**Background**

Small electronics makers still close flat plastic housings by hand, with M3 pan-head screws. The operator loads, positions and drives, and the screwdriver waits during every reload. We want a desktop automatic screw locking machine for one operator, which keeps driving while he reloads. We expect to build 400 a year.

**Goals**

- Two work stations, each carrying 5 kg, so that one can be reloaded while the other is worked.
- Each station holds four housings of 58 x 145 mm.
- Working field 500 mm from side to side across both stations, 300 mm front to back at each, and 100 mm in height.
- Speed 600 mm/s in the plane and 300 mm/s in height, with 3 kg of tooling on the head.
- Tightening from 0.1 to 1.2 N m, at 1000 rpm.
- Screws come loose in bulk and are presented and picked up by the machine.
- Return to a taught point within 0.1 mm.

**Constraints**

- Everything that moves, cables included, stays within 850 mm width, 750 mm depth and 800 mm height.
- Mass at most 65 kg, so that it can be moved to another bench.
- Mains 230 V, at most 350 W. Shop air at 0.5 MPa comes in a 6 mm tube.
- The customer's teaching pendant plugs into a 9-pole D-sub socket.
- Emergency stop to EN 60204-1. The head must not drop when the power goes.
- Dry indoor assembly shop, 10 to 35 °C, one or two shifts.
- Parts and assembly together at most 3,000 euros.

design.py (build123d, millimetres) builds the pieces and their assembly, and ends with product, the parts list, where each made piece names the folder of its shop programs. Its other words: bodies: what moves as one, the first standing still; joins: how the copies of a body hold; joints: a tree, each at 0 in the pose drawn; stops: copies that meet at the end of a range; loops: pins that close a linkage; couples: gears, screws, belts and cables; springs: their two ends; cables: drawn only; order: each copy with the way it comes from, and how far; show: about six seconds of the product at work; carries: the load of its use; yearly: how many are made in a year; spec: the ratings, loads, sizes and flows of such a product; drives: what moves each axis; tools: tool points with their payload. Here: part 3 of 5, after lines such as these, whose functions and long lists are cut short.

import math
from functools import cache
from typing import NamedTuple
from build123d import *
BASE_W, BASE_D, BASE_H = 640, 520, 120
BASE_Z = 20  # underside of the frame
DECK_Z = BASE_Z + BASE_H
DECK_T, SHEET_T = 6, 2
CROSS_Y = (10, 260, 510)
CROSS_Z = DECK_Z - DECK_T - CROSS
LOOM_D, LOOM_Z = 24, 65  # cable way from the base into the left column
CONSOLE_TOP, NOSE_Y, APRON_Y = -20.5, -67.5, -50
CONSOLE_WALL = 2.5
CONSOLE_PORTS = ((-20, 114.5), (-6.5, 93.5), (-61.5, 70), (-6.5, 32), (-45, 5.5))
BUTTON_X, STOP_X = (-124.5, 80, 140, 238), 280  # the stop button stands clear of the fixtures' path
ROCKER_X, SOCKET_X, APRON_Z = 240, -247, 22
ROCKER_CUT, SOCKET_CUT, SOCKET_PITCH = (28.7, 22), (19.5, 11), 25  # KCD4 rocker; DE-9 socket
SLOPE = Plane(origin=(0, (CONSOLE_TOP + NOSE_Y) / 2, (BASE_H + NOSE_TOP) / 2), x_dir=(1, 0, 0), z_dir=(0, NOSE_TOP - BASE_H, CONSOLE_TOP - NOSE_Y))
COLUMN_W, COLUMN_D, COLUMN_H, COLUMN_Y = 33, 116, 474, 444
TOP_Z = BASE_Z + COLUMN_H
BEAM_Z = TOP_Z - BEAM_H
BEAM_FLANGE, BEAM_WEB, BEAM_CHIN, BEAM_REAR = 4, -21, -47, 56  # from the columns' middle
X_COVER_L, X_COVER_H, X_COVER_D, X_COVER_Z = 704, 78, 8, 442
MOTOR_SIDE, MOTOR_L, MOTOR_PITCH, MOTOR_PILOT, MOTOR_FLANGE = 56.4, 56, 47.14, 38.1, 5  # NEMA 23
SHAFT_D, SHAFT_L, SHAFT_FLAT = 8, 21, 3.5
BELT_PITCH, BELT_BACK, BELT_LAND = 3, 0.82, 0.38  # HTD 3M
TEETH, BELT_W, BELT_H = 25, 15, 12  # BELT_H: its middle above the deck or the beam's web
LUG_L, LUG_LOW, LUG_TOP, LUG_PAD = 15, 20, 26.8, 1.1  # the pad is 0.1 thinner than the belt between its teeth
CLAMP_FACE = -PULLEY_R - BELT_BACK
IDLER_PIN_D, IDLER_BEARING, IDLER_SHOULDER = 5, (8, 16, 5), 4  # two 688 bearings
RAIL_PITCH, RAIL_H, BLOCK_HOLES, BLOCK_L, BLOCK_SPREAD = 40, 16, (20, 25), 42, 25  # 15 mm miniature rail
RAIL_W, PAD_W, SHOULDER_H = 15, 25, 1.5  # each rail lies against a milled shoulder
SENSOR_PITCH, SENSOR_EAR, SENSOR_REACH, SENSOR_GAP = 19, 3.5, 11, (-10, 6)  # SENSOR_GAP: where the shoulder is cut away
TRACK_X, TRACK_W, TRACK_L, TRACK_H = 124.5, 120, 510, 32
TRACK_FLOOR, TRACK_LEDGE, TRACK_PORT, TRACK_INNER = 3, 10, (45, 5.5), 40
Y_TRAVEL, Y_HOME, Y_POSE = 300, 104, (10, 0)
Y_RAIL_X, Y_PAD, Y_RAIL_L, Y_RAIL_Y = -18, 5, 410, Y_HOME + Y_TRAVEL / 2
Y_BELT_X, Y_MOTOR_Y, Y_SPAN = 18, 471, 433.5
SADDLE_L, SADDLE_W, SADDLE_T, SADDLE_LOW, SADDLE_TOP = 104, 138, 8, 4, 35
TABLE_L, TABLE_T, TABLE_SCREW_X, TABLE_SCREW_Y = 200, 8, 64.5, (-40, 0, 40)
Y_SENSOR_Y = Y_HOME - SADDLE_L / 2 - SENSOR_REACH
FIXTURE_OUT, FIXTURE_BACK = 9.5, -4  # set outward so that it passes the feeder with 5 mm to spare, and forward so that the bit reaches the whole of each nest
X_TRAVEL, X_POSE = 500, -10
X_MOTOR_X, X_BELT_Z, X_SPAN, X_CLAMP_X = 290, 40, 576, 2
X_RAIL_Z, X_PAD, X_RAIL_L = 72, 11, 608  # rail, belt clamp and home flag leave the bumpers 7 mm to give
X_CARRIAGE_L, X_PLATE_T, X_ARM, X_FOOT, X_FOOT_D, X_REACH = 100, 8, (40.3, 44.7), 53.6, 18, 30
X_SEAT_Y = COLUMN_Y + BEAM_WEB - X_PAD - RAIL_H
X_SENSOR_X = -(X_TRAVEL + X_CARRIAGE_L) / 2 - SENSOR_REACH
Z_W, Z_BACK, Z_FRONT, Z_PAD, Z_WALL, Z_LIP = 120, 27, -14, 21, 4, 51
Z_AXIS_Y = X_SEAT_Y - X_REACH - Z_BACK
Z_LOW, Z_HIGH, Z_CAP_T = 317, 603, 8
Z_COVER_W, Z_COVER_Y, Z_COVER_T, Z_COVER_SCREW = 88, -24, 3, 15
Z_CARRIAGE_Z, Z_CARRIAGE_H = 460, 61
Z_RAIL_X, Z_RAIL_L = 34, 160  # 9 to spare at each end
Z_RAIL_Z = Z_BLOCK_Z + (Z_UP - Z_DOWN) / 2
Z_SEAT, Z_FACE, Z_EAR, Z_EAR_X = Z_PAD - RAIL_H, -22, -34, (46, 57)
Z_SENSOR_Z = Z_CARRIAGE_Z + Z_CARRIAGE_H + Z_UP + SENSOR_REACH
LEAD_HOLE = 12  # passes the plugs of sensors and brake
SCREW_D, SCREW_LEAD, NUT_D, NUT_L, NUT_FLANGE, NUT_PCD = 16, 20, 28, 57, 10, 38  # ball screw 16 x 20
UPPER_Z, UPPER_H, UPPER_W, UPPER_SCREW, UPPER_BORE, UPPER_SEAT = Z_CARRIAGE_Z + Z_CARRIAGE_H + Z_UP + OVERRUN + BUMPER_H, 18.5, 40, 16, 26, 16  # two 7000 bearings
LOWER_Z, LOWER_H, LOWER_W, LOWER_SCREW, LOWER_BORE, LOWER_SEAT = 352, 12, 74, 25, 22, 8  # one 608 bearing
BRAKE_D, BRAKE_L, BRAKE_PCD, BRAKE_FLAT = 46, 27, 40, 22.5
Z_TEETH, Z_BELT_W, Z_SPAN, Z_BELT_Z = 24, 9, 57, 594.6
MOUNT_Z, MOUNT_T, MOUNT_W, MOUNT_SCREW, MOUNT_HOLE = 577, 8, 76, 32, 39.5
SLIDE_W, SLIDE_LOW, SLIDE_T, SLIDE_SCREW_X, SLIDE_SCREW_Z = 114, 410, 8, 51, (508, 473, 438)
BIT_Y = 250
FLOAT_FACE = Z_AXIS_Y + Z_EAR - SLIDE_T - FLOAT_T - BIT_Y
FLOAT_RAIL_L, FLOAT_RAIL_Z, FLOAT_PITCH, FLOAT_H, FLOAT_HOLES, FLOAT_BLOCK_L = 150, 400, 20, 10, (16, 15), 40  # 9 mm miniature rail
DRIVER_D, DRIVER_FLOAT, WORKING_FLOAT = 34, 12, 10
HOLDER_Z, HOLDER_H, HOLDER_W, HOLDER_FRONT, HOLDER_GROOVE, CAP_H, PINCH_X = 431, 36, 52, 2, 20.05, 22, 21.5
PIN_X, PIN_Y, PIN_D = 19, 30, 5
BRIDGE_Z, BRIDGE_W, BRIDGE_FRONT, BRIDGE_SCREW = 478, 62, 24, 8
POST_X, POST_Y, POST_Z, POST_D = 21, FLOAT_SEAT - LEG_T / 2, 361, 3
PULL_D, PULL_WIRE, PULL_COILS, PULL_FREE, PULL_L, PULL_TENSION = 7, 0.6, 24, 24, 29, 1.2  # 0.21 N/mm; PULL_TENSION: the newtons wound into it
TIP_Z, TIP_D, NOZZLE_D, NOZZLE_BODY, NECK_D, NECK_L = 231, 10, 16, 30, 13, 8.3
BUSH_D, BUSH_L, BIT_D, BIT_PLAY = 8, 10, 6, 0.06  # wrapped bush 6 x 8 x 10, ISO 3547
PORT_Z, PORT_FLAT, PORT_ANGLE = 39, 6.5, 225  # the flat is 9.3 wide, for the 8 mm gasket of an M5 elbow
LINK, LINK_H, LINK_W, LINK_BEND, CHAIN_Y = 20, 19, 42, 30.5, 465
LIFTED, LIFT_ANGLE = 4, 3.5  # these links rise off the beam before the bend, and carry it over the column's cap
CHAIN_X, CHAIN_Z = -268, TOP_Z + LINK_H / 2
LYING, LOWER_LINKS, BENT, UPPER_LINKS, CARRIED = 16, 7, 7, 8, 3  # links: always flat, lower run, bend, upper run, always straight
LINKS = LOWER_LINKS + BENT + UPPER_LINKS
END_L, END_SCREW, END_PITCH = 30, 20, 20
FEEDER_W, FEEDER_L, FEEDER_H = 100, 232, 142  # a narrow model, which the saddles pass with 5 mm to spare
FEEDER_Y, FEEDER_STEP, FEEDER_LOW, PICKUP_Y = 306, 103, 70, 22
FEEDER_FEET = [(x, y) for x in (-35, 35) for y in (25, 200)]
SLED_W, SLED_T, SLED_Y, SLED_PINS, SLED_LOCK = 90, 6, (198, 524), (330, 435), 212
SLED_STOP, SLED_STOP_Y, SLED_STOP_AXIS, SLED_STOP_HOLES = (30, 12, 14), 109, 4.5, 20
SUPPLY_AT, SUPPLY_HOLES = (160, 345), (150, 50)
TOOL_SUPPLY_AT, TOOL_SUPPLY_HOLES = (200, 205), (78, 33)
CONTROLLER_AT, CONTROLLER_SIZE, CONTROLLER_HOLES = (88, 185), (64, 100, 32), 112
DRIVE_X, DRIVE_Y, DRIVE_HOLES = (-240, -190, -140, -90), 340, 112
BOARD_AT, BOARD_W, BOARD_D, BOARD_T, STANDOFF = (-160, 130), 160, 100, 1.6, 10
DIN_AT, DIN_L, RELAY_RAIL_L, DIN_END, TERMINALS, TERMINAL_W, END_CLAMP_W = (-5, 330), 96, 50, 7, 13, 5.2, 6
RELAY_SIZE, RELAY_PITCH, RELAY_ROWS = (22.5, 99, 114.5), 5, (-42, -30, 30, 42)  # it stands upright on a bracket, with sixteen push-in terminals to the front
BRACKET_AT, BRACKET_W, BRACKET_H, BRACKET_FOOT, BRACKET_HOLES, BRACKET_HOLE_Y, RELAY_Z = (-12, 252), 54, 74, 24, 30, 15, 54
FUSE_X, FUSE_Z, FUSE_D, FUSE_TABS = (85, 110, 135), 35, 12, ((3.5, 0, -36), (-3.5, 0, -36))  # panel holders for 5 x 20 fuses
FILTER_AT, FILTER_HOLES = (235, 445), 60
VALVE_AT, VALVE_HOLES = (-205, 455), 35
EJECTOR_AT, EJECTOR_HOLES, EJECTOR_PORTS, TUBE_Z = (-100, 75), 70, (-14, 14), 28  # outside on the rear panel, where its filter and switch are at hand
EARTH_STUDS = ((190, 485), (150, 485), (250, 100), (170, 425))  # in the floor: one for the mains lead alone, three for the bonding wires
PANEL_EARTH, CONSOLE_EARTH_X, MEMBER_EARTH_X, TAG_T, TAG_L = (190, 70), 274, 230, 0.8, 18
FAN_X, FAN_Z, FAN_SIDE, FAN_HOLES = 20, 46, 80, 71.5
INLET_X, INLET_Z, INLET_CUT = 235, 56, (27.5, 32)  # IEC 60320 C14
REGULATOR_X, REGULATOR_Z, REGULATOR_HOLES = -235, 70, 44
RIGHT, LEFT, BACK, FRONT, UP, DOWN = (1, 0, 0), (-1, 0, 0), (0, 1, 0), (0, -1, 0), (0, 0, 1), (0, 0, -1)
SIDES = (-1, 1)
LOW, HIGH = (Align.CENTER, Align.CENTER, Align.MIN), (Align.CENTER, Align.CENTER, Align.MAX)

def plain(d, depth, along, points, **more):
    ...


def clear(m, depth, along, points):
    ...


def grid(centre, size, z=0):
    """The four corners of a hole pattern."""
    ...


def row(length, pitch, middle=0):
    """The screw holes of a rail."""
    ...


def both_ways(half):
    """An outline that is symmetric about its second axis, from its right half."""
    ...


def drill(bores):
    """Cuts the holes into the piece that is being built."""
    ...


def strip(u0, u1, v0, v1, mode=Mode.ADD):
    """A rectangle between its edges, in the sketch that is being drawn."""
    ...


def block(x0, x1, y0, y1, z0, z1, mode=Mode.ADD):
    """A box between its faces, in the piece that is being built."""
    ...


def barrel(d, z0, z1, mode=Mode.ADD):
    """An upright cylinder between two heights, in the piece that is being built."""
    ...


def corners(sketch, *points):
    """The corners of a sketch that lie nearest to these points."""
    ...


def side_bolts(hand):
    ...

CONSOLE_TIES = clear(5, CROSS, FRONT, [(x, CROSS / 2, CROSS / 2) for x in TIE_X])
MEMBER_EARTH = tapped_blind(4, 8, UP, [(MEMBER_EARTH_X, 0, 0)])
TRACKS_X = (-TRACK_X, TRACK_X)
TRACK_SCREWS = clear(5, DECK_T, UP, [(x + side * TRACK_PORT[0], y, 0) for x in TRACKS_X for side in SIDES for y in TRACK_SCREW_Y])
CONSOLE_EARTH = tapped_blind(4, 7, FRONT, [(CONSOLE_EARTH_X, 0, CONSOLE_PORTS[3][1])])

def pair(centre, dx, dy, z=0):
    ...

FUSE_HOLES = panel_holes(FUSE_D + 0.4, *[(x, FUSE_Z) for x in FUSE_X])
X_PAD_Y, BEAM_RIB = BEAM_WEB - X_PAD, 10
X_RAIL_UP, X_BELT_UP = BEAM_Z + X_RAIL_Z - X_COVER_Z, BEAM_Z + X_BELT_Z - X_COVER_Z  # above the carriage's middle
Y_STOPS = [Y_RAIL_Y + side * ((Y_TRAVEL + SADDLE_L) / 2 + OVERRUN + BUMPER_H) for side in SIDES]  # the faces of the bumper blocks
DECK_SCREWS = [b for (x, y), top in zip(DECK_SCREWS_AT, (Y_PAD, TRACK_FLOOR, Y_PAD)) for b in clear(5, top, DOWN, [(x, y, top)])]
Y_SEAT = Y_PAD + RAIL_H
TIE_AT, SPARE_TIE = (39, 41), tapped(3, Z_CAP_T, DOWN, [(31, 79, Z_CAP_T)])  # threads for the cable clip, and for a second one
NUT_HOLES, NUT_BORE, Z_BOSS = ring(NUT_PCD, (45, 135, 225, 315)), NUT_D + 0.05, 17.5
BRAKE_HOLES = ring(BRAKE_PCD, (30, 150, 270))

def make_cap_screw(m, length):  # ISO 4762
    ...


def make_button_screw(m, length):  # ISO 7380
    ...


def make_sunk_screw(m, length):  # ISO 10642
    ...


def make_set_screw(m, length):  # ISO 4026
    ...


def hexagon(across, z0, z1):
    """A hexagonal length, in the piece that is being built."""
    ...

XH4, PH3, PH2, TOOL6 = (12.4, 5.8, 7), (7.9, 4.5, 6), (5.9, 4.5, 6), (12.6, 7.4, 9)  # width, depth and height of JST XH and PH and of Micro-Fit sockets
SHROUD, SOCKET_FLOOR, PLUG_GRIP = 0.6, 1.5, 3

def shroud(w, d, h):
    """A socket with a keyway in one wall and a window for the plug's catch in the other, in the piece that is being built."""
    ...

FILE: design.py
@cache
def make_plug(size):
    x, y, h = size[0] / 2 - SHROUD - 0.05, size[1] / 2 - SHROUD - 0.05, size[2]
    with BuildPart() as housing:
        block(-x, x, -y, y, SOCKET_FLOOR, h + PLUG_GRIP)
        block(-0.9, 0.9, 0, size[1] / 2, SOCKET_FLOOR, h + PLUG_GRIP)  # key
        with BuildSketch(Plane.YZ):  # catch
            Polygon((-y, SOCKET_FLOOR), (-y, h - 2.05), (-y - 0.4, h - 2.3), align=None)
        extrude(amount=0.9, both=True)
    return housing.part


# ================================================================ guides and drives
def rail_section(width, height, play=0):
    w, waist = width / 2 + play, 0.42 * width + play
    with BuildSketch() as section:
        Polygon(*both_ways([(w, -play), (w, 0.45 * height), (waist, 0.58 * height), (waist, 0.68 * height), (w, 0.8 * height), (w, height + play)]), align=None)
    return section.sketch


RAILS = {15: (10, RAIL_PITCH, 4.5), 9: (6.5, FLOAT_PITCH, 3.5)}  # height, pitch and depth of the counterbores


def rail_holes(size, length):
    high, pitch, seat = RAILS[size]
    return plain(3.5, high, DOWN, [(x, 0, high) for x in row(length, pitch)], seat_d=6, seat_depth=seat)


@cache
def make_rail(size, length):
    with BuildPart() as rail:
        extrude(Plane.YZ * rail_section(size, RAILS[size][0]), amount=length / 2, both=True)
        drill(rail_holes(size, length))
    return rail.part


@cache
def make_rail_block(size):
    length, width, high, gap, holes, deep = (BLOCK_L, 32, RAIL_H, 4, BLOCK_HOLES, 4) if size == 15 else (FLOAT_BLOCK_L, 20, FLOAT_H, 2, FLOAT_HOLES, 3)
    with BuildPart() as slider:
        block(-0.36 * length, 0.36 * length, -width / 2, width / 2, gap, high)
        block(-length / 2, length / 2, 0.5 - width / 2, width / 2 - 0.5, gap, high - 0.5)  # end caps with wipers
        extrude(Plane.YZ * rail_section(size, RAILS[size][0], 0.05), amount=length, both=True, mode=Mode.SUBTRACT)
        drill(plain(3, deep, DOWN, grid((0, 0), holes, high)))
    return slider.part


def motor_slice(z0, z1):
    """A length of the motor's body, with room for the screws' heads in its corners."""
    with BuildSketch() as outline:
        Rectangle(MOTOR_SIDE, MOTOR_SIDE)
        with GridLocations(MOTOR_SIDE, MOTOR_SIDE, 2, 2):
            RectangleRounded(19, 19, 4.8, mode=Mode.SUBTRACT)
    extrude(Pos(0, 0, z0) * outline.sketch, amount=z1 - z0, dir=UP)


MOTOR_SCREWS = plain(5.1, MOTOR_FLANGE, UP, grid((0, 0), (MOTOR_PITCH, MOTOR_PITCH), -MOTOR_FLANGE))


@cache
def make_motor_caps():
    with BuildPart() as caps:
        Box(MOTOR_SIDE, MOTOR_SIDE, MOTOR_FLANGE, align=HIGH)
        chamfer(caps.edges().filter_by(Axis.Z), 3)
        barrel(MOTOR_PILOT, 0, 1.6)
        barrel(SHAFT_D + 0.1, 1 - MOTOR_FLANGE, 1.6, Mode.SUBTRACT)
        drill(MOTOR_SCREWS)
        motor_slice(-MOTOR_L, 14 - MOTOR_L)
    return caps.part


@cache
def make_motor_stator():
    with BuildPart() as stator:
        motor_slice(14 - MOTOR_L, -MOTOR_FLANGE)
    return stator.part


@cache
def make_motor_shaft():
    with BuildPart() as shaft:
        barrel(SHAFT_D, 1.1 - MOTOR_FLANGE, SHAFT_L)
        block(SHAFT_FLAT, SHAFT_D, -SHAFT_D, SHAFT_D, 2.5, SHAFT_L, Mode.SUBTRACT)
    return shaft.part


HUB_D, HUB_L, FLANGE_T = 16, 7.2, 0.7


def toothed_rim(teeth, belt):
    """Teeth and flanges, about z = 0, in the piece that is being built."""
    r, half = teeth * BELT_PITCH / (2 * math.pi) - BELT_LAND, belt / 2 + 0.5
    with BuildSketch() as outline:
        Circle(r)
        with PolarLocations(r - 0.38, teeth):
            Circle(0.9, mode=Mode.SUBTRACT)
    extrude(outline.sketch, amount=half, both=True)
    for side in SIDES:
        barrel(2 * r + 4.8, side * half, side * (half + FLANGE_T))


def hub_screw(belt):
    """Height of a pulley's set screw."""
    return -belt / 2 - 0.5 - FLANGE_T - HUB_L / 2


@cache
def make_pulley(teeth, belt):
    with BuildPart() as pulley:
        toothed_rim(teeth, belt)
        barrel(HUB_D, hub_screw(belt) - HUB_L / 2, 0)
        Hole(SHAFT_D / 2)
        drill(plain(4, HUB_D / 2, LEFT, [(HUB_D / 2, 0, hub_screw(belt))]))
    return pulley.part


@cache
def make_idler():
    with BuildPart() as idler:
        toothed_rim(TEETH, BELT_W)
        Hole(6.5)
        for side in SIDES:
            barrel(IDLER_BEARING[1] - 0.012, side * IDLER_SHOULDER, side * (IDLER_SHOULDER + IDLER_BEARING[2]), Mode.SUBTRACT)  # press seats of the outer rings
    return idler.part


def make_belt(teeth, span, width, clamp=0):
    """Round the motor's pulley at the origin and a second at x = -span. clamp: where a tooth lies, in the run at -y."""
    r = teeth * BELT_PITCH / (2 * math.pi)

    def point(s, out):
        s = (s + clamp + span) % (2 * span + 2 * math.pi * r)
        for x, way in ((0, 1), (-span, -1)):
            if s < span:
                return x + way * (s - span), -way * (r + out)
            if s < span + math.pi * r:
                return x + way * (r + out) * math.sin((s - span) / r), -way * (r + out) * math.cos((s - span) / r)
            s -= span + math.pi * r

    tooth = ((-0.8, 0), (-0.45, 1.15), (0.45, 1.15), (0.8, 0))
    inside = [point(k * BELT_PITCH + u, -BELT_LAND - depth) for k in range(round(2 * span / BELT_PITCH) + teeth) for u, depth in tooth]
    back = (Pos(-span / 2, 0) * SlotCenterToCenter(span, 2 * (r + BELT_BACK))).wire()
    with BuildPart() as belt:
        extrude(Pos(0, 0, -width / 2) * Face(back, [Wire.make_polygon(inside)]), amount=width, dir=UP)
    return belt.part


SENSOR_SCREWS = clear(3, SENSOR_EAR, DOWN, [(0, side * SENSOR_PITCH / 2, SENSOR_EAR) for side in SIDES])
SENSOR_SOCKET = Location(Plane(origin=(0, 0, 0), x_dir=BACK, z_dir=DOWN))


def make_home_sensor():
    with BuildPart() as sensor:
        Box(7, PAD_W, SENSOR_EAR, align=LOW)
        Box(7, 13, 15, align=LOW)
        block(-4, 4, -2.5, 2.5, 6.5, 15, Mode.SUBTRACT)
        with Locations(SENSOR_SOCKET):
            shroud(*PH3)
        drill(SENSOR_SCREWS)
    return sensor.part


SCREW_LOW, SCREW_TOP = LOWER_Z + LOWER_H, UPPER_Z + UPPER_H - UPPER_SEAT  # the shoulders at the two bearings
SCREW_L = SCREW_TOP - SCREW_LOW
KEY_Z, LOCK_NUT_H = -LOWER_H - 10, 6


def make_ball_screw():
    with BuildPart() as screw:
        barrel(SCREW_D, 4, SCREW_L - 4)
        barrel(11, 0, 4)
        barrel(14, SCREW_L - 4, SCREW_L)
        barrel(10, SCREW_L, SCREW_L + UPPER_SEAT + LOCK_NUT_H + 0.5)
        barrel(SHAFT_D, SCREW_L, Z_BELT_Z + 5 - SCREW_LOW)
        block(SHAFT_FLAT, SHAFT_D, -SHAFT_D, SHAFT_D, SCREW_L + UPPER_SEAT + LOCK_NUT_H + 0.5, SCREW_L + 50, Mode.SUBTRACT)
        barrel(8, 2 - LOWER_H, 0)
        barrel(6, KEY_Z - 3, 0)
        block(1.8, 4, -1, 1, KEY_Z, KEY_Z + 8, Mode.SUBTRACT)  # keyway for the brake
    return screw.part


NUT_SCREWS = clear(5, NUT_FLANGE, UP, [(x, y, -NUT_FLANGE) for x, y, _ in NUT_HOLES])


def make_ball_nut():
    with BuildPart() as nut:
        barrel(48, -NUT_FLANGE, 0)
        block(-24, 24, -20, 20, -NUT_FLANGE, 0, Mode.INTERSECT)
        barrel(NUT_D, 0, NUT_L - NUT_FLANGE)
        chamfer(nut.edges().sort_by(Axis.Z)[-1], 0.8)
        Hole(SCREW_D / 2 + 0.2)
        drill(NUT_SCREWS)
    return nut.part


def make_lock_nut():
    with BuildPart() as nut:
        barrel(14.5, 0, 2.5)
        hexagon(16, 2.5, LOCK_NUT_H)
        Hole(5)
    return nut.part


def make_key():  # DIN 6885, 2 x 2 x 8
    with BuildPart() as key:
        block(1.8, 3.8, -1, 1, 0, 8)
    return key.part


BRAKE_SCREWS = plain(3.2, BRAKE_L, UP, [(x, y, -BRAKE_L) for x, y, _ in BRAKE_HOLES])


def make_brake():
    with BuildPart() as brake:
        barrel(BRAKE_D, -2, 0)
        barrel(BRAKE_D, -BRAKE_L, -6.1)
        with Locations(*BRAKE_HOLES):
            barrel(5, -7, -1)
        Hole(5.75)
        block(-BRAKE_D, -BRAKE_FLAT, -BRAKE_D, BRAKE_D, -BRAKE_L, -6, Mode.SUBTRACT)  # for its socket
        drill(BRAKE_SCREWS)
    return brake.part


def make_brake_disc():
    with BuildPart() as disc:
        barrel(33, -5.9, -2.2)
        barrel(10.5, -10.2, -2.2)
        Hole(3)
        block(0, 4, -1, 1, -11, 0, Mode.SUBTRACT)
    return disc.part


# ================================================================ screwdriver; origin in the middle of its clamp
BAIL, BAIL_WIRE, BAIL_PIN = Plane(origin=(0, -3, 101), x_dir=RIGHT, z_dir=(0, 4, -3)), 1.4, 15


def make_driver_body():
    rows = [(20, 0, 17, 17), (35, 0, 17, 17.2), (50, -1, 17.6, 18.4), (66, -2.5, 18.6, 20.4), (85, -3, 19, 21), (104, -3, 19, 21), (116, -2.5, 17.8, 19.4), (126, -1, 14.5, 15.2), (132, 0, 10.5, 10.5)]
    with BuildPart() as body:
        for z, y, across, deep in rows:
            with BuildSketch(Plane.XY.offset(z)):
                with Locations((0, y)):
                    Ellipse(across, deep)
        loft()
        barrel(DRIVER_D, -47, 20)
        barrel(DRIVER_D + 1.5, -47, -44)
        for z in (-35, -29, -23, -17, 17, 23):  # grip rings
            with Locations((0, 0, z)):
                Torus(DRIVER_D / 2 + 0.3, 0.8, mode=Mode.SUBTRACT)
        add(make_driver_lever(), mode=Mode.SUBTRACT)
        with Locations(BAIL.location * Rot(0, 90, 0)):
            for side in SIDES:
                barrel(BAIL_WIRE + 0.1, side * BAIL_PIN, side * 22, Mode.SUBTRACT)
    return body.part


def make_driver_bail():
    """The hanger, folded down over the lever."""
    with BuildPart() as bail:
        with BuildLine(BAIL) as wire:
            FilletPolyline((-BAIL_PIN, 0), *reversed(both_ways([(22, 0), (22, 18), (4, 46), (4, 56)])), (BAIL_PIN, 0), radius=2.5)
        with BuildSketch(Plane(origin=wire.line @ 0, z_dir=wire.line % 0)):
            Circle(BAIL_WIRE / 2)
        sweep(path=wire.line)
    return bail.part


@cache
def make_driver_lever():
    with BuildPart() as lever:
        with BuildSketch(Plane.XZ.offset(12)):
            with Locations((0, 64)):
                SlotOverall(64, 14, rotation=90)
        extrude(amount=14)
        fillet(lever.faces().sort_by(Axis.Y)[0].edges(), 3)
    return lever.part


def make_driver_nose():
    """Collar and torque nut."""
    with BuildPart() as nose:
        with BuildSketch(Plane.XZ):
            Polygon((5.1, -47), (17, -47), (17, -54), (15, -56), (12.2, -56), (12.2, -71), (13.5, -72), (13.5, -93), (10, -97), (5.1, -97), align=None)
        revolve(axis=Axis.Z)
        with Locations((0, 0, -83)):
            with PolarLocations(13.8, 16):
                Cylinder(0.8, 18, mode=Mode.SUBTRACT)
    return nose.part


BIT_GROOVE = -95


def make_driver_chuck():
    with BuildPart() as chuck:
        barrel(10, -102, -47.1)
        barrel(BIT_D, -102, -82, Mode.SUBTRACT)
        block(2, 4, -3, 3, -88, -82)  # drives the bit's flat
        with Locations((0, BIT_D / 2 + 0.7, BIT_GROOVE)):
            Sphere(1.1)  # the sprung ball that keeps the bit
    return chuck.part


PLUG_TILT = Location((0, 0, 132), (-10, 9, 0))


def make_driver_socket():
    with BuildPart() as nut:
        with Locations(PLUG_TILT):
            barrel(15, -3, 5)
            barrel(17.5, 5, 15)
        block(-20, 20, -20, 20, 120, 132, Mode.SUBTRACT)
    return nut.part


def make_driver_plug():
    with BuildPart() as plug:
        with BuildSketch(Plane(PLUG_TILT * Rot(90, 0, 0))):
            ribs = [p for k in range(6) for p in ((6 - 0.3 * k, 41 + 4 * k), (6 - 0.3 * k, 43.5 + 4 * k), (4.9 - 0.25 * k, 43.5 + 4 * k), (4.9 - 0.25 * k, 45 + 4 * k))]
            Polygon((0, 15), (8.2, 15), (8.2, 34), *ribs, (0, 65), align=None)
        revolve(axis=Axis(PLUG_TILT.position, Plane(PLUG_TILT).z_dir))
    return plug.part


BIT_TIP = TIP_Z + 5 - HOLDER_Z


def make_bit():
    r = (BIT_D - BIT_PLAY) / 2
    with BuildPart() as bit:
        with BuildSketch(Plane.XZ):
            Polygon((0, -82), (r, -82), (r, -155), (1.5, -158), (1.5, BIT_TIP + 2.5), (0.4, BIT_TIP), (0, BIT_TIP), align=None)
        revolve(axis=Axis.Z)
        block(2, 4, -3, 3, -88, -82, Mode.SUBTRACT)
        with Locations((0, 0, BIT_GROOVE)):
            Torus(BIT_D / 2 + 0.7, 1.15, mode=Mode.SUBTRACT)
        with Locations((0, 0, BIT_TIP)):
            with GridLocations(2.6, 2.6, 2, 2):
                Box(2, 2, 8, mode=Mode.SUBTRACT)  # cross tip, PH1
    return bit.part


ELBOW_AXIS, ELBOW_REACH = 17, 15


def make_air_elbow():
    with BuildPart() as elbow:
        hexagon(8, 0, 3)
        barrel(5, -3, 0)
        barrel(10, 3, ELBOW_AXIS)
        with Locations(Location((0, 0, ELBOW_AXIS), (0, 90, 0))):
            Sphere(5.6)
            barrel(11.5, 0, ELBOW_REACH - 2)
            barrel(10.5, ELBOW_REACH - 2, ELBOW_REACH)
            barrel(6.1, 3, ELBOW_REACH, Mode.SUBTRACT)
            barrel(2.6, -1.5, 3, Mode.SUBTRACT)
        barrel(2.4, -3, ELBOW_AXIS, Mode.SUBTRACT)
    return elbow.part


def make_cable_clip():
    """A nylon loop that holds the driver's cable and the air tube on the cap."""
    with BuildPart() as clip:
        with BuildSketch(Plane.XZ):
            with Locations((-15, 11.5)):
                Circle(11.5)
                Circle(10.3, mode=Mode.SUBTRACT)
            strip(-15, 4, 0, 1.2)
        extrude(amount=3.5, both=True)
        drill(clear(3, 1.2, DOWN, [(0, 0, 1.2)]))
    return clip.part


# ================================================================ drag chain; a link has its first pin at the origin and bends toward +z
CHEEK = (16, 18.4, 18.6, LINK_W / 2)  # faces of the inner and of the outer cheek


def cheeks(outline, inner, outer):
    """Both side plates with this outline, in the piece that is being built."""
    for side in SIDES:
        extrude(Plane.XZ.offset(side * inner) * outline, amount=outer - inner, dir=(0, -side, 0))


def cheek_outline(pin, far, hole=0):
    """Round at one pin, hollowed for the neighbour's cheek at the other."""
    with BuildSketch() as outline:
        strip(pin, pin + 0.65 * (far - pin), -LINK_H / 2, LINK_H / 2)
        with Locations((pin, 0)):
            Circle(LINK_H / 2)
            if hole:
                Circle(hole / 2, mode=Mode.SUBTRACT)
        with Locations((far, 0)):
            Circle(LINK_H / 2 + 0.3, mode=Mode.SUBTRACT)
    return outline.sketch


@cache
def make_chain_link(play=0.2):
    outer, inner = cheek_outline(0, LINK, 6 + play), cheek_outline(LINK, 0)
    with BuildPart() as link:
        cheeks(outer, *CHEEK[2:])
        cheeks(inner, *CHEEK[:2])
        cheeks(outer & inner, CHEEK[0], CHEEK[3])
        with BuildSketch(*[Plane.XZ.offset(side * CHEEK[3]) for side in SIDES]):  # a ring is sunk round each eye
            Circle(7.5)
            Circle(5, mode=Mode.SUBTRACT)
        extrude(amount=0.6, both=True, mode=Mode.SUBTRACT)
        with Locations(Location((LINK, 0, 0), (90, 0, 0))):
            for side in SIDES:
                barrel(6, side * CHEEK[0], side * CHEEK[3])
        block(0.5, LINK - 0.5, 0.2 - CHEEK[0], CHEEK[0] - 0.2, -LINK_H / 2, 1.5 - LINK_H / 2)
        for side in SIDES:
            block(7, LINK - 7, -CHEEK[1], CHEEK[1], side * LINK_H / 2, side * (LINK_H / 2 - 1.5))
    return link.part


def chain_screws(x):
    return clear(3, 2, DOWN, [(x, y, 2 - LINK_H / 2) for y in (2, 2 + END_PITCH / 2)])


def chain_bracket(pin, way, faces):
    """An end bracket with sloping cheeks, in the piece that is being built."""
    with BuildSketch() as outline:
        Polygon((pin, -LINK_H / 2), (pin + way * END_L, -LINK_H / 2), (pin + way * END_L, 0), (pin + way * 8, LINK_H / 2), (pin, LINK_H / 2), align=None)
        with Locations((pin, 0)):
            Circle(LINK_H / 2)
    cheeks(outline.sketch, *faces)
    block(pin + way * 11, pin + way * END_L, -faces[1], faces[1], -LINK_H / 2, 2 - LINK_H / 2)
    drill(chain_screws(pin + way * END_SCREW))


def make_chain_fixed_run():
    """The fixed end, with the links that always lie on the beam."""
    link = make_chain_link(0)
    with BuildPart() as run:
        chain_bracket(0, -1, (CHEEK[0], CHEEK[2]))
        with Locations(*[(k * LINK, 0, 0) for k in range(LYING)]):
            add(link)
    return run.part

def make_chain_moving_run():
    """The moving end, with the links that never reach the bend."""
    first, link = make_chain_link(), make_chain_link(0)
    with BuildPart() as run:
        add(first)
        with Locations(*[(k * LINK, 0, 0) for k in range(1, CARRIED)]):
            add(link)
        chain_bracket(CARRIED * LINK, 1, CHEEK[2:])
    return run.part


# ================================================================ screw feeder; origin under the middle of its front
HOPPER, LID_T = (-42, 44, FEEDER_STEP + 20, FEEDER_L - 45), 1.5
COUNTER, ESCAPEMENT_SHAFT = (2, 44, 97, 132), Pos(0, PICKUP_Y + 13, FEEDER_LOW - 6)
CASE_SCREWS = [Location((side * FEEDER_W / 2, y, z), (0, side * 90, 0)) for side in SIDES for y, z in ((118, 135), (208, 134), (225, 100), (225, 30), (125, 64), (62, 61), (34, 34))]


def make_feeder_case():
    counter = [make_feeder_counter(), make_feeder_display()]
    with BuildPart() as case:
        with BuildSketch(Plane.YZ) as side:
            Polygon((0, 4), (FEEDER_L, 4), (FEEDER_L, FEEDER_H), (FEEDER_STEP, FEEDER_H), (FEEDER_STEP, FEEDER_LOW), (0, FEEDER_LOW), align=None)
            fillet(corners(side, (0, FEEDER_LOW)), 8)
            fillet(corners(side, (FEEDER_STEP, FEEDER_LOW), (FEEDER_STEP, FEEDER_H), (FEEDER_L, FEEDER_H)), 4)
        extrude(amount=FEEDER_W / 2, both=True)
        fillet([e for face in case.faces().filter_by(Plane.YZ) for e in face.edges()], 1.5)
        with BuildSketch(*[Plane.YZ.offset(hand * (FEEDER_W / 2 - 2.5)) for hand in SIDES]):  # the seams of the side panels
            add(side.sketch_local)
            add(offset(side.sketch_local, -0.6, mode=Mode.PRIVATE), mode=Mode.SUBTRACT)
        extrude(amount=0.3, both=True, mode=Mode.SUBTRACT)
        block(*HOPPER, FEEDER_H - 60, FEEDER_H, Mode.SUBTRACT)
        block(-33, 33, 0, 54, FEEDER_LOW - 6, FEEDER_LOW, Mode.SUBTRACT)  # room for the escapement
        block(-14, 14, 0, 3, 40, FEEDER_LOW, Mode.SUBTRACT)
        with Locations(*[Location((FEEDER_W / 2, 120 + 10 * i + 5 * (j % 2), 14 + 9 * j), (0, 90, 0)) for i in range(10) for j in range(12)]):
            Cylinder(1, 2, mode=Mode.SUBTRACT)  # vents
        add(counter, mode=Mode.SUBTRACT)
        with Locations(*CASE_SCREWS, ESCAPEMENT_SHAFT):
            barrel(3, -5, 0, Mode.SUBTRACT)
        with Locations(*FEEDER_FEET):
            barrel(14, 0, 4)
            barrel(4, 0, 10, Mode.SUBTRACT)
    return case.part


def make_feeder_lid():
    with BuildPart() as lid:
        block(HOPPER[0] - 2, HOPPER[1], HOPPER[2] - 2, HOPPER[3] + 2, FEEDER_H, FEEDER_H + LID_T)
        fillet(lid.edges().filter_by(Axis.Z).group_by(Axis.X)[0], 3)
    return lid.part


def make_feeder_works():
    """Rail, brush and the rotary escapement, which offers one screw at the pickup point."""
    with BuildPart() as works:
        block(-31, 31, 1, 52, FEEDER_LOW - 6, FEEDER_LOW + 1)
        block(-13.5, 13.5, 1, 3, 41, FEEDER_LOW)
        block(-4, 4, 1, 2.5, 57, FEEDER_LOW - 2, Mode.SUBTRACT)
        with Locations(*[Location((side * 9, 1, z), (90, 0, 0)) for side in SIDES for z in (47, 62)]):
            Cylinder(1.6, 2, mode=Mode.SUBTRACT)
        with Locations(ESCAPEMENT_SHAFT):
            barrel(3, -5, 0)
        with Locations((0, PICKUP_Y + 13)):
            barrel(32, FEEDER_LOW, FEEDER_LOW + 4)
            barrel(7, FEEDER_LOW, FEEDER_LOW + 8)
            with PolarLocations(13, 4):
                barrel(3.2, FEEDER_LOW, FEEDER_LOW + 4, Mode.SUBTRACT)
        for side in SIDES:
            block(side * 1.6, side * 4, 51, FEEDER_STEP - 4, FEEDER_LOW, FEEDER_LOW + 6)
        block(-14, 14, 72, FEEDER_STEP - 5, FEEDER_LOW, FEEDER_LOW + 3)
        block(4, 10, 74, FEEDER_STEP - 5, FEEDER_LOW, FEEDER_LOW + 22)
        block(-16, 10, 76, FEEDER_STEP - 5, FEEDER_LOW + 19, FEEDER_LOW + 22)
        block(8, 24, FEEDER_STEP - 6, FEEDER_STEP, FEEDER_LOW + 13, FEEDER_LOW + 23)
        with Locations((-8, 84), (3, 88)):
            barrel(6, FEEDER_LOW + 22, FEEDER_LOW + 26)
        with Locations(*[Location((10, y, FEEDER_LOW + 11), (0, 90, 0)) for y in (80, 91)]):
            barrel(7, 0, 3)
    return works.part


def make_feeder_fittings():
    """Light barrier, power switch, the lid's hinge and the case's screws."""
    with BuildPart() as fittings:
        for side in SIDES:
            block(side * 19, side * 29, 6, 28, FEEDER_LOW + 1, FEEDER_LOW + 8)
        with Locations(*CASE_SCREWS):
            barrel(5.5, 0, 0.4)
            barrel(3, -5, 0)
        with Locations(*[Location((x, 0, 30), (90, 0, 0)) for x in (-18, 0, 18)]):
            barrel(8, 0, 2)
        block(18, 40, FEEDER_L - 32, FEEDER_L - 18, FEEDER_H, FEEDER_H + 2.5)
        block(HOPPER[1], HOPPER[1] + 3, HOPPER[2] + 6, HOPPER[3] - 6, FEEDER_H, FEEDER_H + 2)
    return fittings.part


@cache
def make_feeder_counter():
    display = make_feeder_display()
    with BuildPart() as counter:
        block(*COUNTER[:2], FEEDER_STEP - 1, FEEDER_STEP + 10, *COUNTER[2:])
        block(COUNTER[0] - 2, COUNTER[1] + 2, FEEDER_STEP + 2, FEEDER_STEP + 10, *COUNTER[2:])  # behind the case's wall
        with Locations(*[Location((x, FEEDER_STEP - 1, COUNTER[2] + 7), (90, 0, 0)) for x in (10, 22, 37)]):
            barrel(7, 0, 1)
        add(display, mode=Mode.SUBTRACT)
    return counter.part


@cache
def make_feeder_display():
    with BuildPart() as display:
        block(COUNTER[0] + 6, COUNTER[1] - 7, FEEDER_STEP - 1.5, FEEDER_STEP + 1, COUNTER[3] - 19, COUNTER[3] - 4)
        block(COUNTER[0] + 5, COUNTER[1] - 6, FEEDER_STEP, FEEDER_STEP + 1, COUNTER[3] - 20, COUNTER[3] - 3)  # its rim, behind the bezel
    return display.part


# ================================================================ controls; the panel's face lies on z = 0
BUTTON_TABS = (9.5, 6)


@cache
def make_button_body():
    with BuildPart() as body:
        barrel(22, 0, 2)
        chamfer(body.edges().sort_by(Axis.Z)[-1], 0.8)
        barrel(19, -16, 0)
        barrel(17, -30, -16)
        with Locations(*grid((0, 0), BUTTON_TABS, -33.5)):  # two contacts that close
            Box(0.5, 2.8, 7)
        barrel(14.7, -3.1, 2, Mode.SUBTRACT)
    return body.part


@cache
def make_button():
    with BuildPart() as button:
        barrel(14.5, -0.5, 2.3)
        fillet(button.edges().sort_by(Axis.Z)[-1], 0.25)
    return button.part


@cache
def make_panel_nut(thread, across):
    with BuildPart() as nut:
        hexagon(across, -CONSOLE_WALL - 3, -CONSOLE_WALL)
        Hole(thread / 2)
    return nut.part


def make_stop_body():
    with BuildPart() as body:
        barrel(25, 0, 6)
        fillet(body.edges().sort_by(Axis.Z)[-1], 1.2)
        barrel(16, -10, 0)
        block(-5.5, 5.5, -5.5, 5.5, -28, -10)  # two contacts that open
        with Locations(*grid((0, 0), (7, 7), -31)):
            Box(2.8, 0.5, 6)
        barrel(13.2, 0, 6, Mode.SUBTRACT)
    return body.part


def make_stop_head():
    with BuildPart() as head:
        barrel(30, 10.1, 22)
        fillet(head.edges().sort_by(Axis.Z)[-1], 3)
        barrel(13, 4.1, 11)
        with BuildSketch(Plane.XY.offset(22)):  # arrows: twist to release
            for angle in (0, 120, 240):
                SlotArc(CenterArc((0, 0), 9, angle, 70, mode=Mode.PRIVATE), 1.5)
        extrude(amount=-0.4, mode=Mode.SUBTRACT)
    return head.part


def make_rocker_housing():
    with BuildPart() as housing:
        with BuildSketch():
            RectangleRounded(31, 25, 1)
        extrude(amount=2.2)
        with BuildSketch():
            RectangleRounded(ROCKER_CUT[0] - 0.2, ROCKER_CUT[1] - 0.2, 2.2)
        extrude(amount=-17)
        with BuildSketch(Plane.XZ):  # snap wedges
            end = ROCKER_CUT[0] / 2
            Polygon(*both_ways([(end + 0.5, -CONSOLE_WALL), (end - 0.2, -11)]), align=None)
        extrude(amount=5, both=True)
        block(-12.5, 12.5, -9.5, 9.5, -5, 3, Mode.SUBTRACT)
        with Locations(*grid((4, 0), (10, 11), -21.5)):
            Box(0.8, 6.3, 9)
    return housing.part


def make_rocker():
    with BuildPart() as rocker:
        with BuildSketch(Plane.XZ):
            Polygon((-11.8, -1), (11.8, -1), (11, 6.5), (0, 3.5), (-11.8, 3), align=None)
        extrude(amount=9.4, both=True)
    return rocker.part


def make_pendant_socket():  # DE-9
    with BuildPart() as shell:
        with BuildSketch():
            RectangleRounded(31, 12.5, 1.5)
            with GridLocations(SOCKET_PITCH, 0, 2, 1):
                Circle(1.6, mode=Mode.SUBTRACT)
        extrude(amount=1)
        with BuildSketch() as mouth:
            Trapezoid(17.5, 8.4, 80, rotation=180)
            fillet(mouth.vertices(), 2.4)
        extrude(amount=6.5)
        with BuildSketch():
            RectangleRounded(SOCKET_CUT[0] - 0.5, SOCKET_CUT[1] - 0.5, 2.2)
        extrude(amount=-8)
    return shell.part


def make_pendant_insert():
    with BuildPart() as insert:
        with BuildSketch(Plane.XY.offset(6.5)) as face:
            Trapezoid(16.3, 7.2, 80, rotation=180)
            fillet(face.vertices(), 1.8)
            with Locations(*[((k - 2) * 2.77, 1.42) for k in range(5)], *[((k - 1.5) * 2.77, -1.42) for k in range(4)]):
                Circle(0.55, mode=Mode.SUBTRACT)
        extrude(amount=0.6)
    return insert.part


def make_inlet():  # IEC 60320 C14, with a fuse drawer
    with BuildPart() as inlet:
        with BuildSketch():
            RectangleRounded(31, 36, 2)
        extrude(amount=3)
        with BuildSketch():
            RectangleRounded(INLET_CUT[0] - 0.3, INLET_CUT[1] - 0.3, 2.3)
        extrude(amount=-24)
        with BuildSketch(Plane.XZ):  # snaps, for the panel with its paint
            Polygon(*both_ways([(INLET_CUT[0] / 2 + 0.6, -SHEET_T - 0.2), (INLET_CUT[0] / 2 - 0.3, -9)]), align=None)
        extrude(amount=4, both=True)
        with BuildSketch(Plane.XY.offset(3)):
            Polygon(*both_ways([(12.3, -3.3), (12.3, 8.3), (7.3, 13.3)]), align=None)
        extrude(amount=-16.5, mode=Mode.SUBTRACT)
        with Locations((-7, 3), (7, 3), (0, 7)):
            block(-1, 1, -2, 2, -14, 1.5)
            block(-0.4, 0.4, -3.15, 3.15, -32, -24)
        block(-12, 12, -14, -6, 3, 3.8)
    return inlet.part


def make_grommet(hole, wall):
    with BuildPart() as grommet:
        with BuildSketch(Plane.XZ):
            r = hole / 2
            Polygon((r - 2, -wall - 2), (r + 2, -wall - 2), (r + 2, -wall), (r, -wall), (r, 0), (r + 2, 0), (r + 2, 2), (r - 2, 2), align=None)
        revolve(axis=Axis.Z)
    return grommet.part


def make_gland():
    with BuildPart() as gland:
        barrel(12, -8, 6)
        hexagon(15, 0, 3.5)
        hexagon(15, 5.5, 14)
        barrel(14, 14, 19)
        fillet(gland.edges().sort_by(Axis.Z)[-1], 3)
        Hole(2.05)
    return gland.part


@cache
def make_fuse_holder():
    with BuildPart() as holder:
        barrel(15, 0, 3)
        barrel(13, 3, 11)  # the cap, which carries the fuse
        block(-0.6, 0.6, -7, 7, 9.5, 11, Mode.SUBTRACT)
        barrel(FUSE_D, -11, 0)
        barrel(10, -29, -11)
        with Locations(*FUSE_TABS):
            Box(0.5, 4.8, 7, align=LOW)
    return holder.part


def make_lead_bush():
    """Its ribs are drawn as the hole presses them flat."""
    with BuildPart() as bush:
        barrel(LEAD_HOLE + 2, 0, 1)
        barrel(LEAD_HOLE - 0.4, -DECK_T, 0)
        for z in (-1.5, -3.5, -5.5):
            barrel(LEAD_HOLE + 0.06, z, z + 1)
        Hole(LEAD_HOLE / 2 - 1)
    return bush.part


def make_loom_bush(length):
    """Its slit end snaps behind the column's wall."""
    r = LOOM_D / 2
    with BuildPart() as bush:
        with BuildSketch(Plane.XZ):
            Polygon((r - 1, 1.5), (r + 1.5, 1.5), (r + 1.5, 0), (r - 0.05, 0), (r - 0.05, -length - 0.1), (r + 0.4, -length - 0.1), (r - 0.3, -length - 2), (r - 1, -length - 2), align=None)
        revolve(axis=Axis.Z)
        with PolarLocations(0, 3, angular_range=180):
            block(-LOOM_D, LOOM_D, -0.5, 0.5, -length - 2, min(0, 6 - length), Mode.SUBTRACT)
    return bush.part


# ================================================================ units in the base; each stands on z = 0
EAR_T = 3


SUPPLY_SIZE, TOOL_SUPPLY_SIZE, TERMINAL_PITCH = (215, 115), (129, 97), 9.5


def enclosed_supply(length, width, holes):
    """A vented case, with a step for its terminals at -x."""
    with BuildPart() as supply:
        block(17 - length / 2, length / 2, -width / 2, width / 2, 0, 30)
        block(-length / 2, 17 - length / 2, -width / 2, width / 2, 0, 7)
        with Locations((15, 0, 30)):
            with GridLocations(10, 0, int(length / 16), 1):
                Box(4, 0.7 * width, 2, mode=Mode.SUBTRACT)
        drill(plain(4, 5, UP, grid((0, 0), holes)))
    return supply.part


def make_power_supply():
    return enclosed_supply(*SUPPLY_SIZE, SUPPLY_HOLES)


def make_tool_supply():
    return enclosed_supply(*TOOL_SUPPLY_SIZE, TOOL_SUPPLY_HOLES)


def make_supply_terminals(length, poles):
    with BuildPart() as terminals:
        block(2 - length / 2, 15 - length / 2, -4.9 * poles, 4.9 * poles, 7, 18)
        with Locations((8.5 - length / 2, 0, 18)):
            with GridLocations(0, TERMINAL_PITCH, 1, poles):
                Cylinder(3, 2, align=LOW)
    return terminals.part


def ears(length, width, pitch, turned=False):
    """A foot with two screw holes, in the piece that is being built."""
    Box(*((width, length) if turned else (length, width)), EAR_T, align=LOW)
    drill(clear(4, EAR_T, DOWN, pair((0, 0), *((0, pitch) if turned else (pitch, 0)), EAR_T)))


CONTROLLER_STRIP, CONTROLLER_PITCH, CONTROLLER_SOCKET = (-22, -12, CONTROLLER_SIZE[2] + 12), 5, Pos(12, 30, CONTROLLER_SIZE[2])


def make_tool_controller():
    """Its strip takes 30 V, start and torque reached, on two poles each; its socket takes the screwdriver's lead."""
    with BuildPart() as controller:
        ears(CONTROLLER_HOLES + 10, 30, CONTROLLER_HOLES, True)
        Box(*CONTROLLER_SIZE, align=LOW)
        with Locations(CONTROLLER_STRIP):
            Box(9, 6 * CONTROLLER_PITCH + 2, 12, align=HIGH)
            with GridLocations(0, CONTROLLER_PITCH, 1, 6):
                Cylinder(1.8, 8, mode=Mode.SUBTRACT)
        with Locations(CONTROLLER_SOCKET):
            shroud(*TOOL6)
    return controller.part


def make_stepper_drive():
    with BuildPart() as drive:
        ears(120, 34, DRIVE_HOLES, True)
        block(-17, 8, -50, 50, EAR_T, 66)
        for z in range(8, 66, 9):  # heat sink
            block(8, 17, -50, 50, z, z + 2)
        for y in (-26, 22):  # plugs: signals in front, supply and motor behind
            block(-12, -2, y - 16, y + 16, 66, 75)
    return drive.part


def make_line_filter():
    with BuildPart() as can:
        ears(70, 16, FILTER_HOLES)
        Box(46, 50, 28, align=LOW)
    return can.part


def make_filter_terminals():
    with BuildPart() as terminals:
        for side in SIDES:
            block(-16, 16, side * 25, side * 27, 12, 24)
        with Locations(*grid((0, 0), (20, 59), 18), (0, -29.5, 18)):  # line, load and earth
            Box(6.3, 5, 0.8)
    return terminals.part


def make_din_rail(length):  # EN 60715, 35 x 7.5
    with BuildPart() as rail:
        with BuildSketch(Plane.YZ):
            Polygon(*both_ways([(13.5, 0), (13.5, 6.5), (17.5, 6.5), (17.5, 7.5), (12.5, 7.5), (12.5, 1)]), align=None)
        extrude(amount=length / 2, both=True)
        drill(clear(4, 1, DOWN, pair((0, 0), length - 2 * DIN_END, 0, 1)))
    return rail.part


def din_foot(width):
    """Hooks that snap behind the rail's edges, in the piece that is being built."""
    for side in SIDES:
        block(-width / 2, width / 2, side * 17.55, side * 19.5, 4.5, 7.5)
        block(-width / 2, width / 2, side * 16.9, side * 19.5, 4.5, 6.45)


RELAY_FRONT = 7.5 + RELAY_SIZE[2]


def make_safety_relay():
    with BuildPart() as relay:
        din_foot(RELAY_SIZE[0])
        with Locations((0, 0, RELAY_FRONT)):
            Box(*RELAY_SIZE, align=HIGH)
        with Locations(*[(0, y, RELAY_FRONT) for y in RELAY_ROWS]):
            with GridLocations(RELAY_PITCH, 0, 4, 1):
                Cylinder(1.8, 8, mode=Mode.SUBTRACT)
    return relay.part


def make_terminal_row():
    width = TERMINALS * TERMINAL_W
    with BuildPart() as terminals:
        block(-width / 2, width / 2, -22, 22, 7.5, 42)
        din_foot(width)
        with Locations((0, 0, 42)):
            with GridLocations(TERMINAL_W, 22, TERMINALS, 2):
                Cylinder(1.8, 8, mode=Mode.SUBTRACT)
    return terminals.part


def make_end_clamp():
    """Its spring bites the rail, and keeps the unit beside it from sliding."""
    with BuildPart() as clamp:
        block(-END_CLAMP_W / 2, END_CLAMP_W / 2, -22, 22, 7.5, 35)
        din_foot(END_CLAMP_W)
    return clamp.part


def make_earth_tag():
    with BuildPart() as tag:
        barrel(9, 0, TAG_T)
        block(0, 10, -2, 2, 0, TAG_T)
        block(10, TAG_L, -2.2, 2.2, 0, 4.4)
        Hole(2.15)
    return tag.part


VALVE_T = 16


def make_air_valve():
    with BuildPart() as valve:
        block(-27, 34, -22.5, 4.5, 0, VALVE_T)
        block(34, 62, -22, 4, 0, VALVE_T)  # coil
        with Locations(Location((0, 4.5, 9), (-90, 0, 0)), Location((-8, -22.5, 9), (90, 0, 0))):
            barrel(12, 0, 14)  # push-in fittings
            barrel(6.1, 2, 14, Mode.SUBTRACT)
        drill(plain(3.3, VALVE_T, DOWN, pair((0, 0), VALVE_HOLES, 0, VALVE_T)))
    return valve.part


def make_ejector():
    with BuildPart() as ejector:
        ears(80, 16, EJECTOR_HOLES, True)
        block(-8, 8, -28, 28, EAR_T, 34)
        block(-8, 8, -6, 24, 34, 52)  # vacuum switch
        with Locations((0, -17, 0)):
            barrel(14, 34, 56)  # filter bowl
        with Locations(*[Location((-8, y, 20), (0, -90, 0)) for y in EJECTOR_PORTS]):
            barrel(12, 0, 12)
            barrel(6.1, 2, 12, Mode.SUBTRACT)
    return ejector.part


def make_regulator():
    """Filter-regulator with gauge, on its bracket; its origin lies on the panel, at the height of its ports."""
    with BuildPart() as regulator:
        block(-28, 28, 0, EAR_T, -27, -13)
        block(-13, 13, 0, 34, -14, 14)
        with Locations((0, 21, 0)):
            barrel(24, -62, -14)
            barrel(22, 14, 44)
        with Locations(Location((0, 34, 0), (-90, 0, 0))):
            barrel(26, 0, 14)
        with Locations(*[Location((side * 13, 21, 0), (0, side * 90, 0)) for side in SIDES]):
            barrel(12, 0, 14)
            barrel(6.1, 2, 14, Mode.SUBTRACT)
        drill(clear(4, EAR_T, BACK, [(side * REGULATOR_HOLES / 2, 0, -20) for side in SIDES]))
    return regulator.part


FAN_T = 25


def make_fan_frame():
    with BuildPart() as frame:
        with BuildSketch():
            RectangleRounded(FAN_SIDE, FAN_SIDE, 4)
            Circle(38.2, mode=Mode.SUBTRACT)
        extrude(amount=FAN_T)
        barrel(35, 0, 3)
        Box(78, 4, 3, align=LOW)
        Box(4, 78, 3, align=LOW)
        drill(plain(4.3, FAN_T, UP, grid((0, 0), (FAN_HOLES, FAN_HOLES))))
    return frame.part


def make_fan_rotor():
    with BuildPart() as rotor:
        barrel(35, 3.1, FAN_T - 1)
        with PolarLocations(26.5, 7):
            with Locations(Location((0, 0, 14), (40, 0, 0))):
                Box(20, 20, 1.2)
    return rotor.part


# ================================================================ where every copy stands
def facing(point, way, x=None):
    """A place whose z axis points this way."""
    return Location(Plane(origin=point, z_dir=way, x_dir=x))


def heads(frames, bores, over=0):
    """Where the screws of these holes bear. over: the thickness that they clamp before the hole."""
    return [frame * bore.place(bore.seat_depth - over) for frame in frames for bore in bores]


def far_heads(frames, bores, over):
    """The same for screws that come from the far side of a sheet, toward its clinch nuts."""
    return [frame * bore.place(bore.depth + over) * Rot(180, 0, 0) for frame in frames for bore in bores]


def each(frames, *places):
    return [frame * place for frame in frames for place in places]


def in_base(x, y, z=0):
    return Pos(x, y, BASE_Z + z)


def on_screw(z):
    return Pos(X_POSE, Z_AXIS_Y, z)


def on_bit(z):
    return Pos(X_POSE, BIT_Y, z)


def pulley_turns(teeth, span, clamp=0):
    """The angles at which the grooves of the driving and of the second pulley meet the belt's teeth."""
    a_turn = teeth * BELT_PITCH
    return Rot(0, 0, -90 + 360 * clamp / a_turn), Rot(0, 0, -90 + 360 * (clamp - span) / a_turn)


def chain_headings(x):
    """The slope of each loose link, with the X axis at x: flat, a slight rise, a half turn in equal steps, and flat again."""
    start, bent = LOWER_LINKS - 0.5 + x / (2 * LINK), BENT
    for _ in range(30):
        headings = [max(math.pi * min((k - start) / bent, 1), math.radians(LIFT_ANGLE) * min(k - start + LIFTED, 1), 0) for k in range(LINKS)]
        short = LINK * (LOWER_LINKS - UPPER_LINKS - sum(map(math.cos, headings))) + x
        low = CHAIN_RISE - LINK * sum(map(math.sin, headings))
        bent += low * math.pi / (2 * LINK)
        start += (short - low * math.pi / 2) / (2 * LINK)
    return [math.degrees(heading) for heading in headings]


CHAIN_RISE = Z_HIGH - LINK_H / 2 - CHAIN_Z
HEADINGS = chain_headings(0)
CHAIN_PINS = [(CHAIN_X + LINK * (LYING + sum(math.cos(math.radians(h)) for h in HEADINGS[:k])), CHAIN_Y,
               CHAIN_Z + LINK * sum(math.sin(math.radians(h)) for h in HEADINGS[:k])) for k in range(LINKS + 1)]
FIXED_RUN, MOVING_RUN = Pos(CHAIN_X, CHAIN_Y, CHAIN_Z), Location(CHAIN_PINS[-1], (0, 180, 0))

BASE_SIDES = [in_base(side * BASE_W / 2, 0) for side in SIDES]
MEMBERS = [Pos(0, y, CROSS_Z) for y in CROSS_Y]
DECK, CONSOLE, FLOOR, PANEL = Pos(0, 0, DECK_Z - DECK_T), in_base(0, 0), in_base(0, 0, -SHEET_T), in_base(0, BASE_D)
BUTTONS, STOP = each([CONSOLE * SLOPE.location], *[Pos(x, 0) for x in BUTTON_X]), CONSOLE * SLOPE.location * Pos(STOP_X, 0)
ROCKER, SOCKET = [CONSOLE * facing((x, APRON_Y, APRON_Z), FRONT, RIGHT) for x in (ROCKER_X, SOCKET_X)]
INLET, FAN = PANEL * facing((INLET_X, SHEET_T, INLET_Z), BACK, LEFT), PANEL * facing((FAN_X, 0, FAN_Z), FRONT, RIGHT)
EJECTOR, FUSES = PANEL * facing((EJECTOR_AT[0], SHEET_T, EJECTOR_AT[1]), BACK, UP), heads([PANEL], FUSE_HOLES)
BRACKET, CONTROLLER = in_base(*BRACKET_AT), in_base(*CONTROLLER_AT)
RELAY = BRACKET * facing((0, 0, RELAY_Z), FRONT, RIGHT)
COLUMNS = [in_base(side * BASE_W / 2, COLUMN_Y) for side in SIDES]
COLUMN_CAPS = [Pos(side * (BASE_W + COLUMN_W) / 2, COLUMN_Y, TOP_Z) for side in SIDES]
BEAM, BEAM_BACK, X_COVER = Pos(0, COLUMN_Y, BEAM_Z), Pos(0, COLUMN_Y + BEAM_REAR, BEAM_Z), Pos(0, COLUMN_Y - COLUMN_D / 2, X_COVER_Z)
X_CARRIAGE = Pos(X_POSE, X_SEAT_Y, X_COVER_Z)
TRACKS = [Pos(x, 0, DECK_Z) for x in TRACKS_X]
END_PLATES = each(TRACKS, Pos(), Location((0, TRACK_L, 0), (0, 0, 180)))
Y_CARRIAGES = [track * Pos(0, Y_HOME + y, 0) for track, y in zip(TRACKS, Y_POSE)]
TABLES = each(Y_CARRIAGES, Pos(0, 0, SADDLE_TOP))
FIXTURES = [table * Pos(side * FIXTURE_OUT, FIXTURE_BACK, TABLE_T) for table, side in zip(TABLES, SIDES)]
BUFFERS = each(TRACKS, *[Location((-TRACK_PORT[0], y, TRACK_LEDGE), (0, 0, turn)) for y, turn in zip(Y_STOPS, (180, 0))])
SLED, FEEDER, FEEDER_STOP = Pos(0, SLED_Y[0], DECK_Z), Pos(0, FEEDER_Y, DECK_Z + SLED_T), Pos(0, SLED_STOP_Y, DECK_Z)

# The belt axes are listed as left table, right table, X; Z follows where it shares their pieces.
ALONG_Y, ALONG_X, ALONG_Z = Rot(0, 0, 90), Rot(90, 0, 0), facing((0, 0, 0), FRONT, DOWN)
AXES = [*each(TRACKS, Pos(Y_BELT_X, Y_MOTOR_Y) * ALONG_Y), BEAM * Pos(X_MOTOR_X, BEAM_WEB, X_BELT_Z) * ALONG_X]
SPANS = (Y_SPAN, Y_SPAN, X_SPAN)
CLAMPS = (*[Y_HOME + y - Y_MOTOR_Y for y in Y_POSE], X_POSE + X_CLAMP_X - X_MOTOR_X)
TURNS = [pulley_turns(TEETH, span, clamp) for span, clamp in zip(SPANS, CLAMPS)]
Z_TURNS = [ALONG_Y * turn for turn in pulley_turns(Z_TEETH, Z_SPAN)]
MOTORS = [*each(AXES, Pos(0, 0, -DECK_T)), on_screw(MOUNT_Z) * Pos(0, Z_SPAN)]
SHAFTS = [motor * turn for motor, turn in zip(MOTORS, [*[turn[0] for turn in TURNS], Z_TURNS[0]])]
PULLEYS = [axis * Pos(0, 0, BELT_H) * turn[0] for axis, turn in zip(AXES, TURNS)]
Z_PULLEYS = [on_screw(Z_BELT_Z) * Pos(0, y) * turn for y, turn in zip((Z_SPAN, 0), Z_TURNS)]
FORKS = [axis * Pos(-span, 0) for axis, span in zip(AXES, SPANS)]
IDLER_RINGS = each(FORKS, Pos(0, 0, BELT_H - IDLER_SHOULDER - IDLER_BEARING[2]), Pos(0, 0, BELT_H + IDLER_SHOULDER))
BELT_BLOCKS = [axis * Pos(clamp, CLAMP_FACE) for axis, clamp in zip(AXES, CLAMPS)]
JAWS = each(BELT_BLOCKS, Pos(0, LUG_PAD))
Y_RAILS, X_RAIL = each(TRACKS, Pos(Y_RAIL_X, Y_RAIL_Y, Y_PAD) * ALONG_Y), BEAM * Pos(0, X_PAD_Y, X_RAIL_Z) * ALONG_X
Z_RAILS = [on_screw(Z_RAIL_Z) * Pos(side * Z_RAIL_X, Z_PAD) * ALONG_Z for side in SIDES]
FLOAT_RAIL = on_bit(FLOAT_RAIL_Z) * Pos(0, FLOAT_FACE) * ALONG_Z
SENSORS = [*each(TRACKS, Pos(Y_RAIL_X, Y_SENSOR_Y, Y_PAD) * ALONG_Y), X_RAIL * Pos(X_SENSOR_X, 0), on_screw(Z_SENSOR_Z) * Pos(Z_RAIL_X, Z_PAD) * ALONG_Z]
FLAGS = [*each(Y_CARRIAGES, Pos(Y_RAIL_X, -SADDLE_L / 2, Y_SEAT) * ALONG_Y), X_CARRIAGE * Pos(-X_CARRIAGE_L / 2, 0, X_RAIL_UP) * ALONG_X,
         on_screw(Z_CARRIAGE_Z + Z_CARRIAGE_H) * Pos(Z_RAIL_X, Z_SEAT) * ALONG_Z]
HOUSING, Z_CARRIAGE, UPPER_CAP, LOWER_CAP = on_screw(Z_LOW), on_screw(Z_CARRIAGE_Z), on_screw(Z_HIGH), on_screw(Z_LOW - Z_CAP_T)
Z_COVER, SLIDE = HOUSING * Pos(0, Z_COVER_Y), on_screw(SLIDE_LOW) * Pos(0, Z_EAR)
UPPER_RINGS, LOWER_RING = [on_screw(SCREW_TOP + z) for z in (0, UPPER_SEAT / 2)], on_screw(SCREW_LOW - 7)
MOTOR_SOCKETS, SENSOR_SOCKETS = each(MOTORS, facing((-MOTOR_SIDE / 2, 0, 7 - MOTOR_L), LEFT, BACK)), each(SENSORS, SENSOR_SOCKET)
BRAKE_SOCKET = on_screw(LOWER_Z) * facing((-BRAKE_FLAT, 0, 10 - BRAKE_L), LEFT, BACK)
DRIVER, NOZZLE = on_bit(HOLDER_Z), on_bit(TIP_Z) * Rot(0, 0, PORT_ANGLE)
ELBOW = NOZZLE * facing((PORT_FLAT, 0, PORT_Z), RIGHT, UP)
PULL_Z = POST_Z - POST_D / 2 - PULL_L
BOARD, CLIP = in_base(*BOARD_AT, STANDOFF), UPPER_CAP * Pos(*TIE_AT, Z_CAP_T)
FLOAT_STOP = on_bit(BRIDGE_Z - DRIVER_FLOAT) * Pos(-PIN_X, PIN_Y)

# Earth tags point along their x axis: on the floor's four studs, on the rear panel's stud, and under a screw on console and middle member.
STUDS = [*[in_base(x, y) for x, y in EARTH_STUDS], PANEL * facing((PANEL_EARTH[0], 0, PANEL_EARTH[1]), FRONT, DOWN)]
STUD_TAGS = ((0,), (-90, 90), (-90, 90), (0, 180), (0,))
TAGS = [*[stud * Location((0, 0, k * TAG_T), (0, 0, turn)) for stud, turns in zip(STUDS, STUD_TAGS) for k, turn in enumerate(turns)],
        CONSOLE * facing(CONSOLE_EARTH[0].at, BACK, DOWN), MEMBERS[1] * facing(MEMBER_EARTH[0].at, DOWN, FRONT)]

# Set screws, and the screws of everything that moves, go in with medium thread locker.
CAP, BUTTON, SUNK, GRUB = "ISO4762", "ISO7380", "ISO10642", "ISO4026"
SCREW_SHAPES = {CAP: make_cap_screw, BUTTON: make_button_screw, SUNK: make_sunk_screw, GRUB: make_set_screw}
SCREWS = {  # standard, thread, length, places
    "Cross member bolt": (CAP, 6, 16, [at for frame, side in zip(BASE_SIDES, SIDES) for at in heads([frame], side_bolts(side))]),
    "Deck screw": (BUTTON, 5, 20, heads(TRACKS, DECK_SCREWS)),
    "Track screw": (CAP, 5, 12, heads([DECK], TRACK_SCREWS)),
    "Console screw": (CAP, 5, 25, heads(MEMBERS[:1], CONSOLE_TIES)),
    "Cheek screw": (BUTTON, 4, 12, [facing((side * (BASE_W / 2 + SHEET_T), y, BASE_Z + z), (side, 0, 0)) for side in SIDES for y, z in CONSOLE_PORTS]),
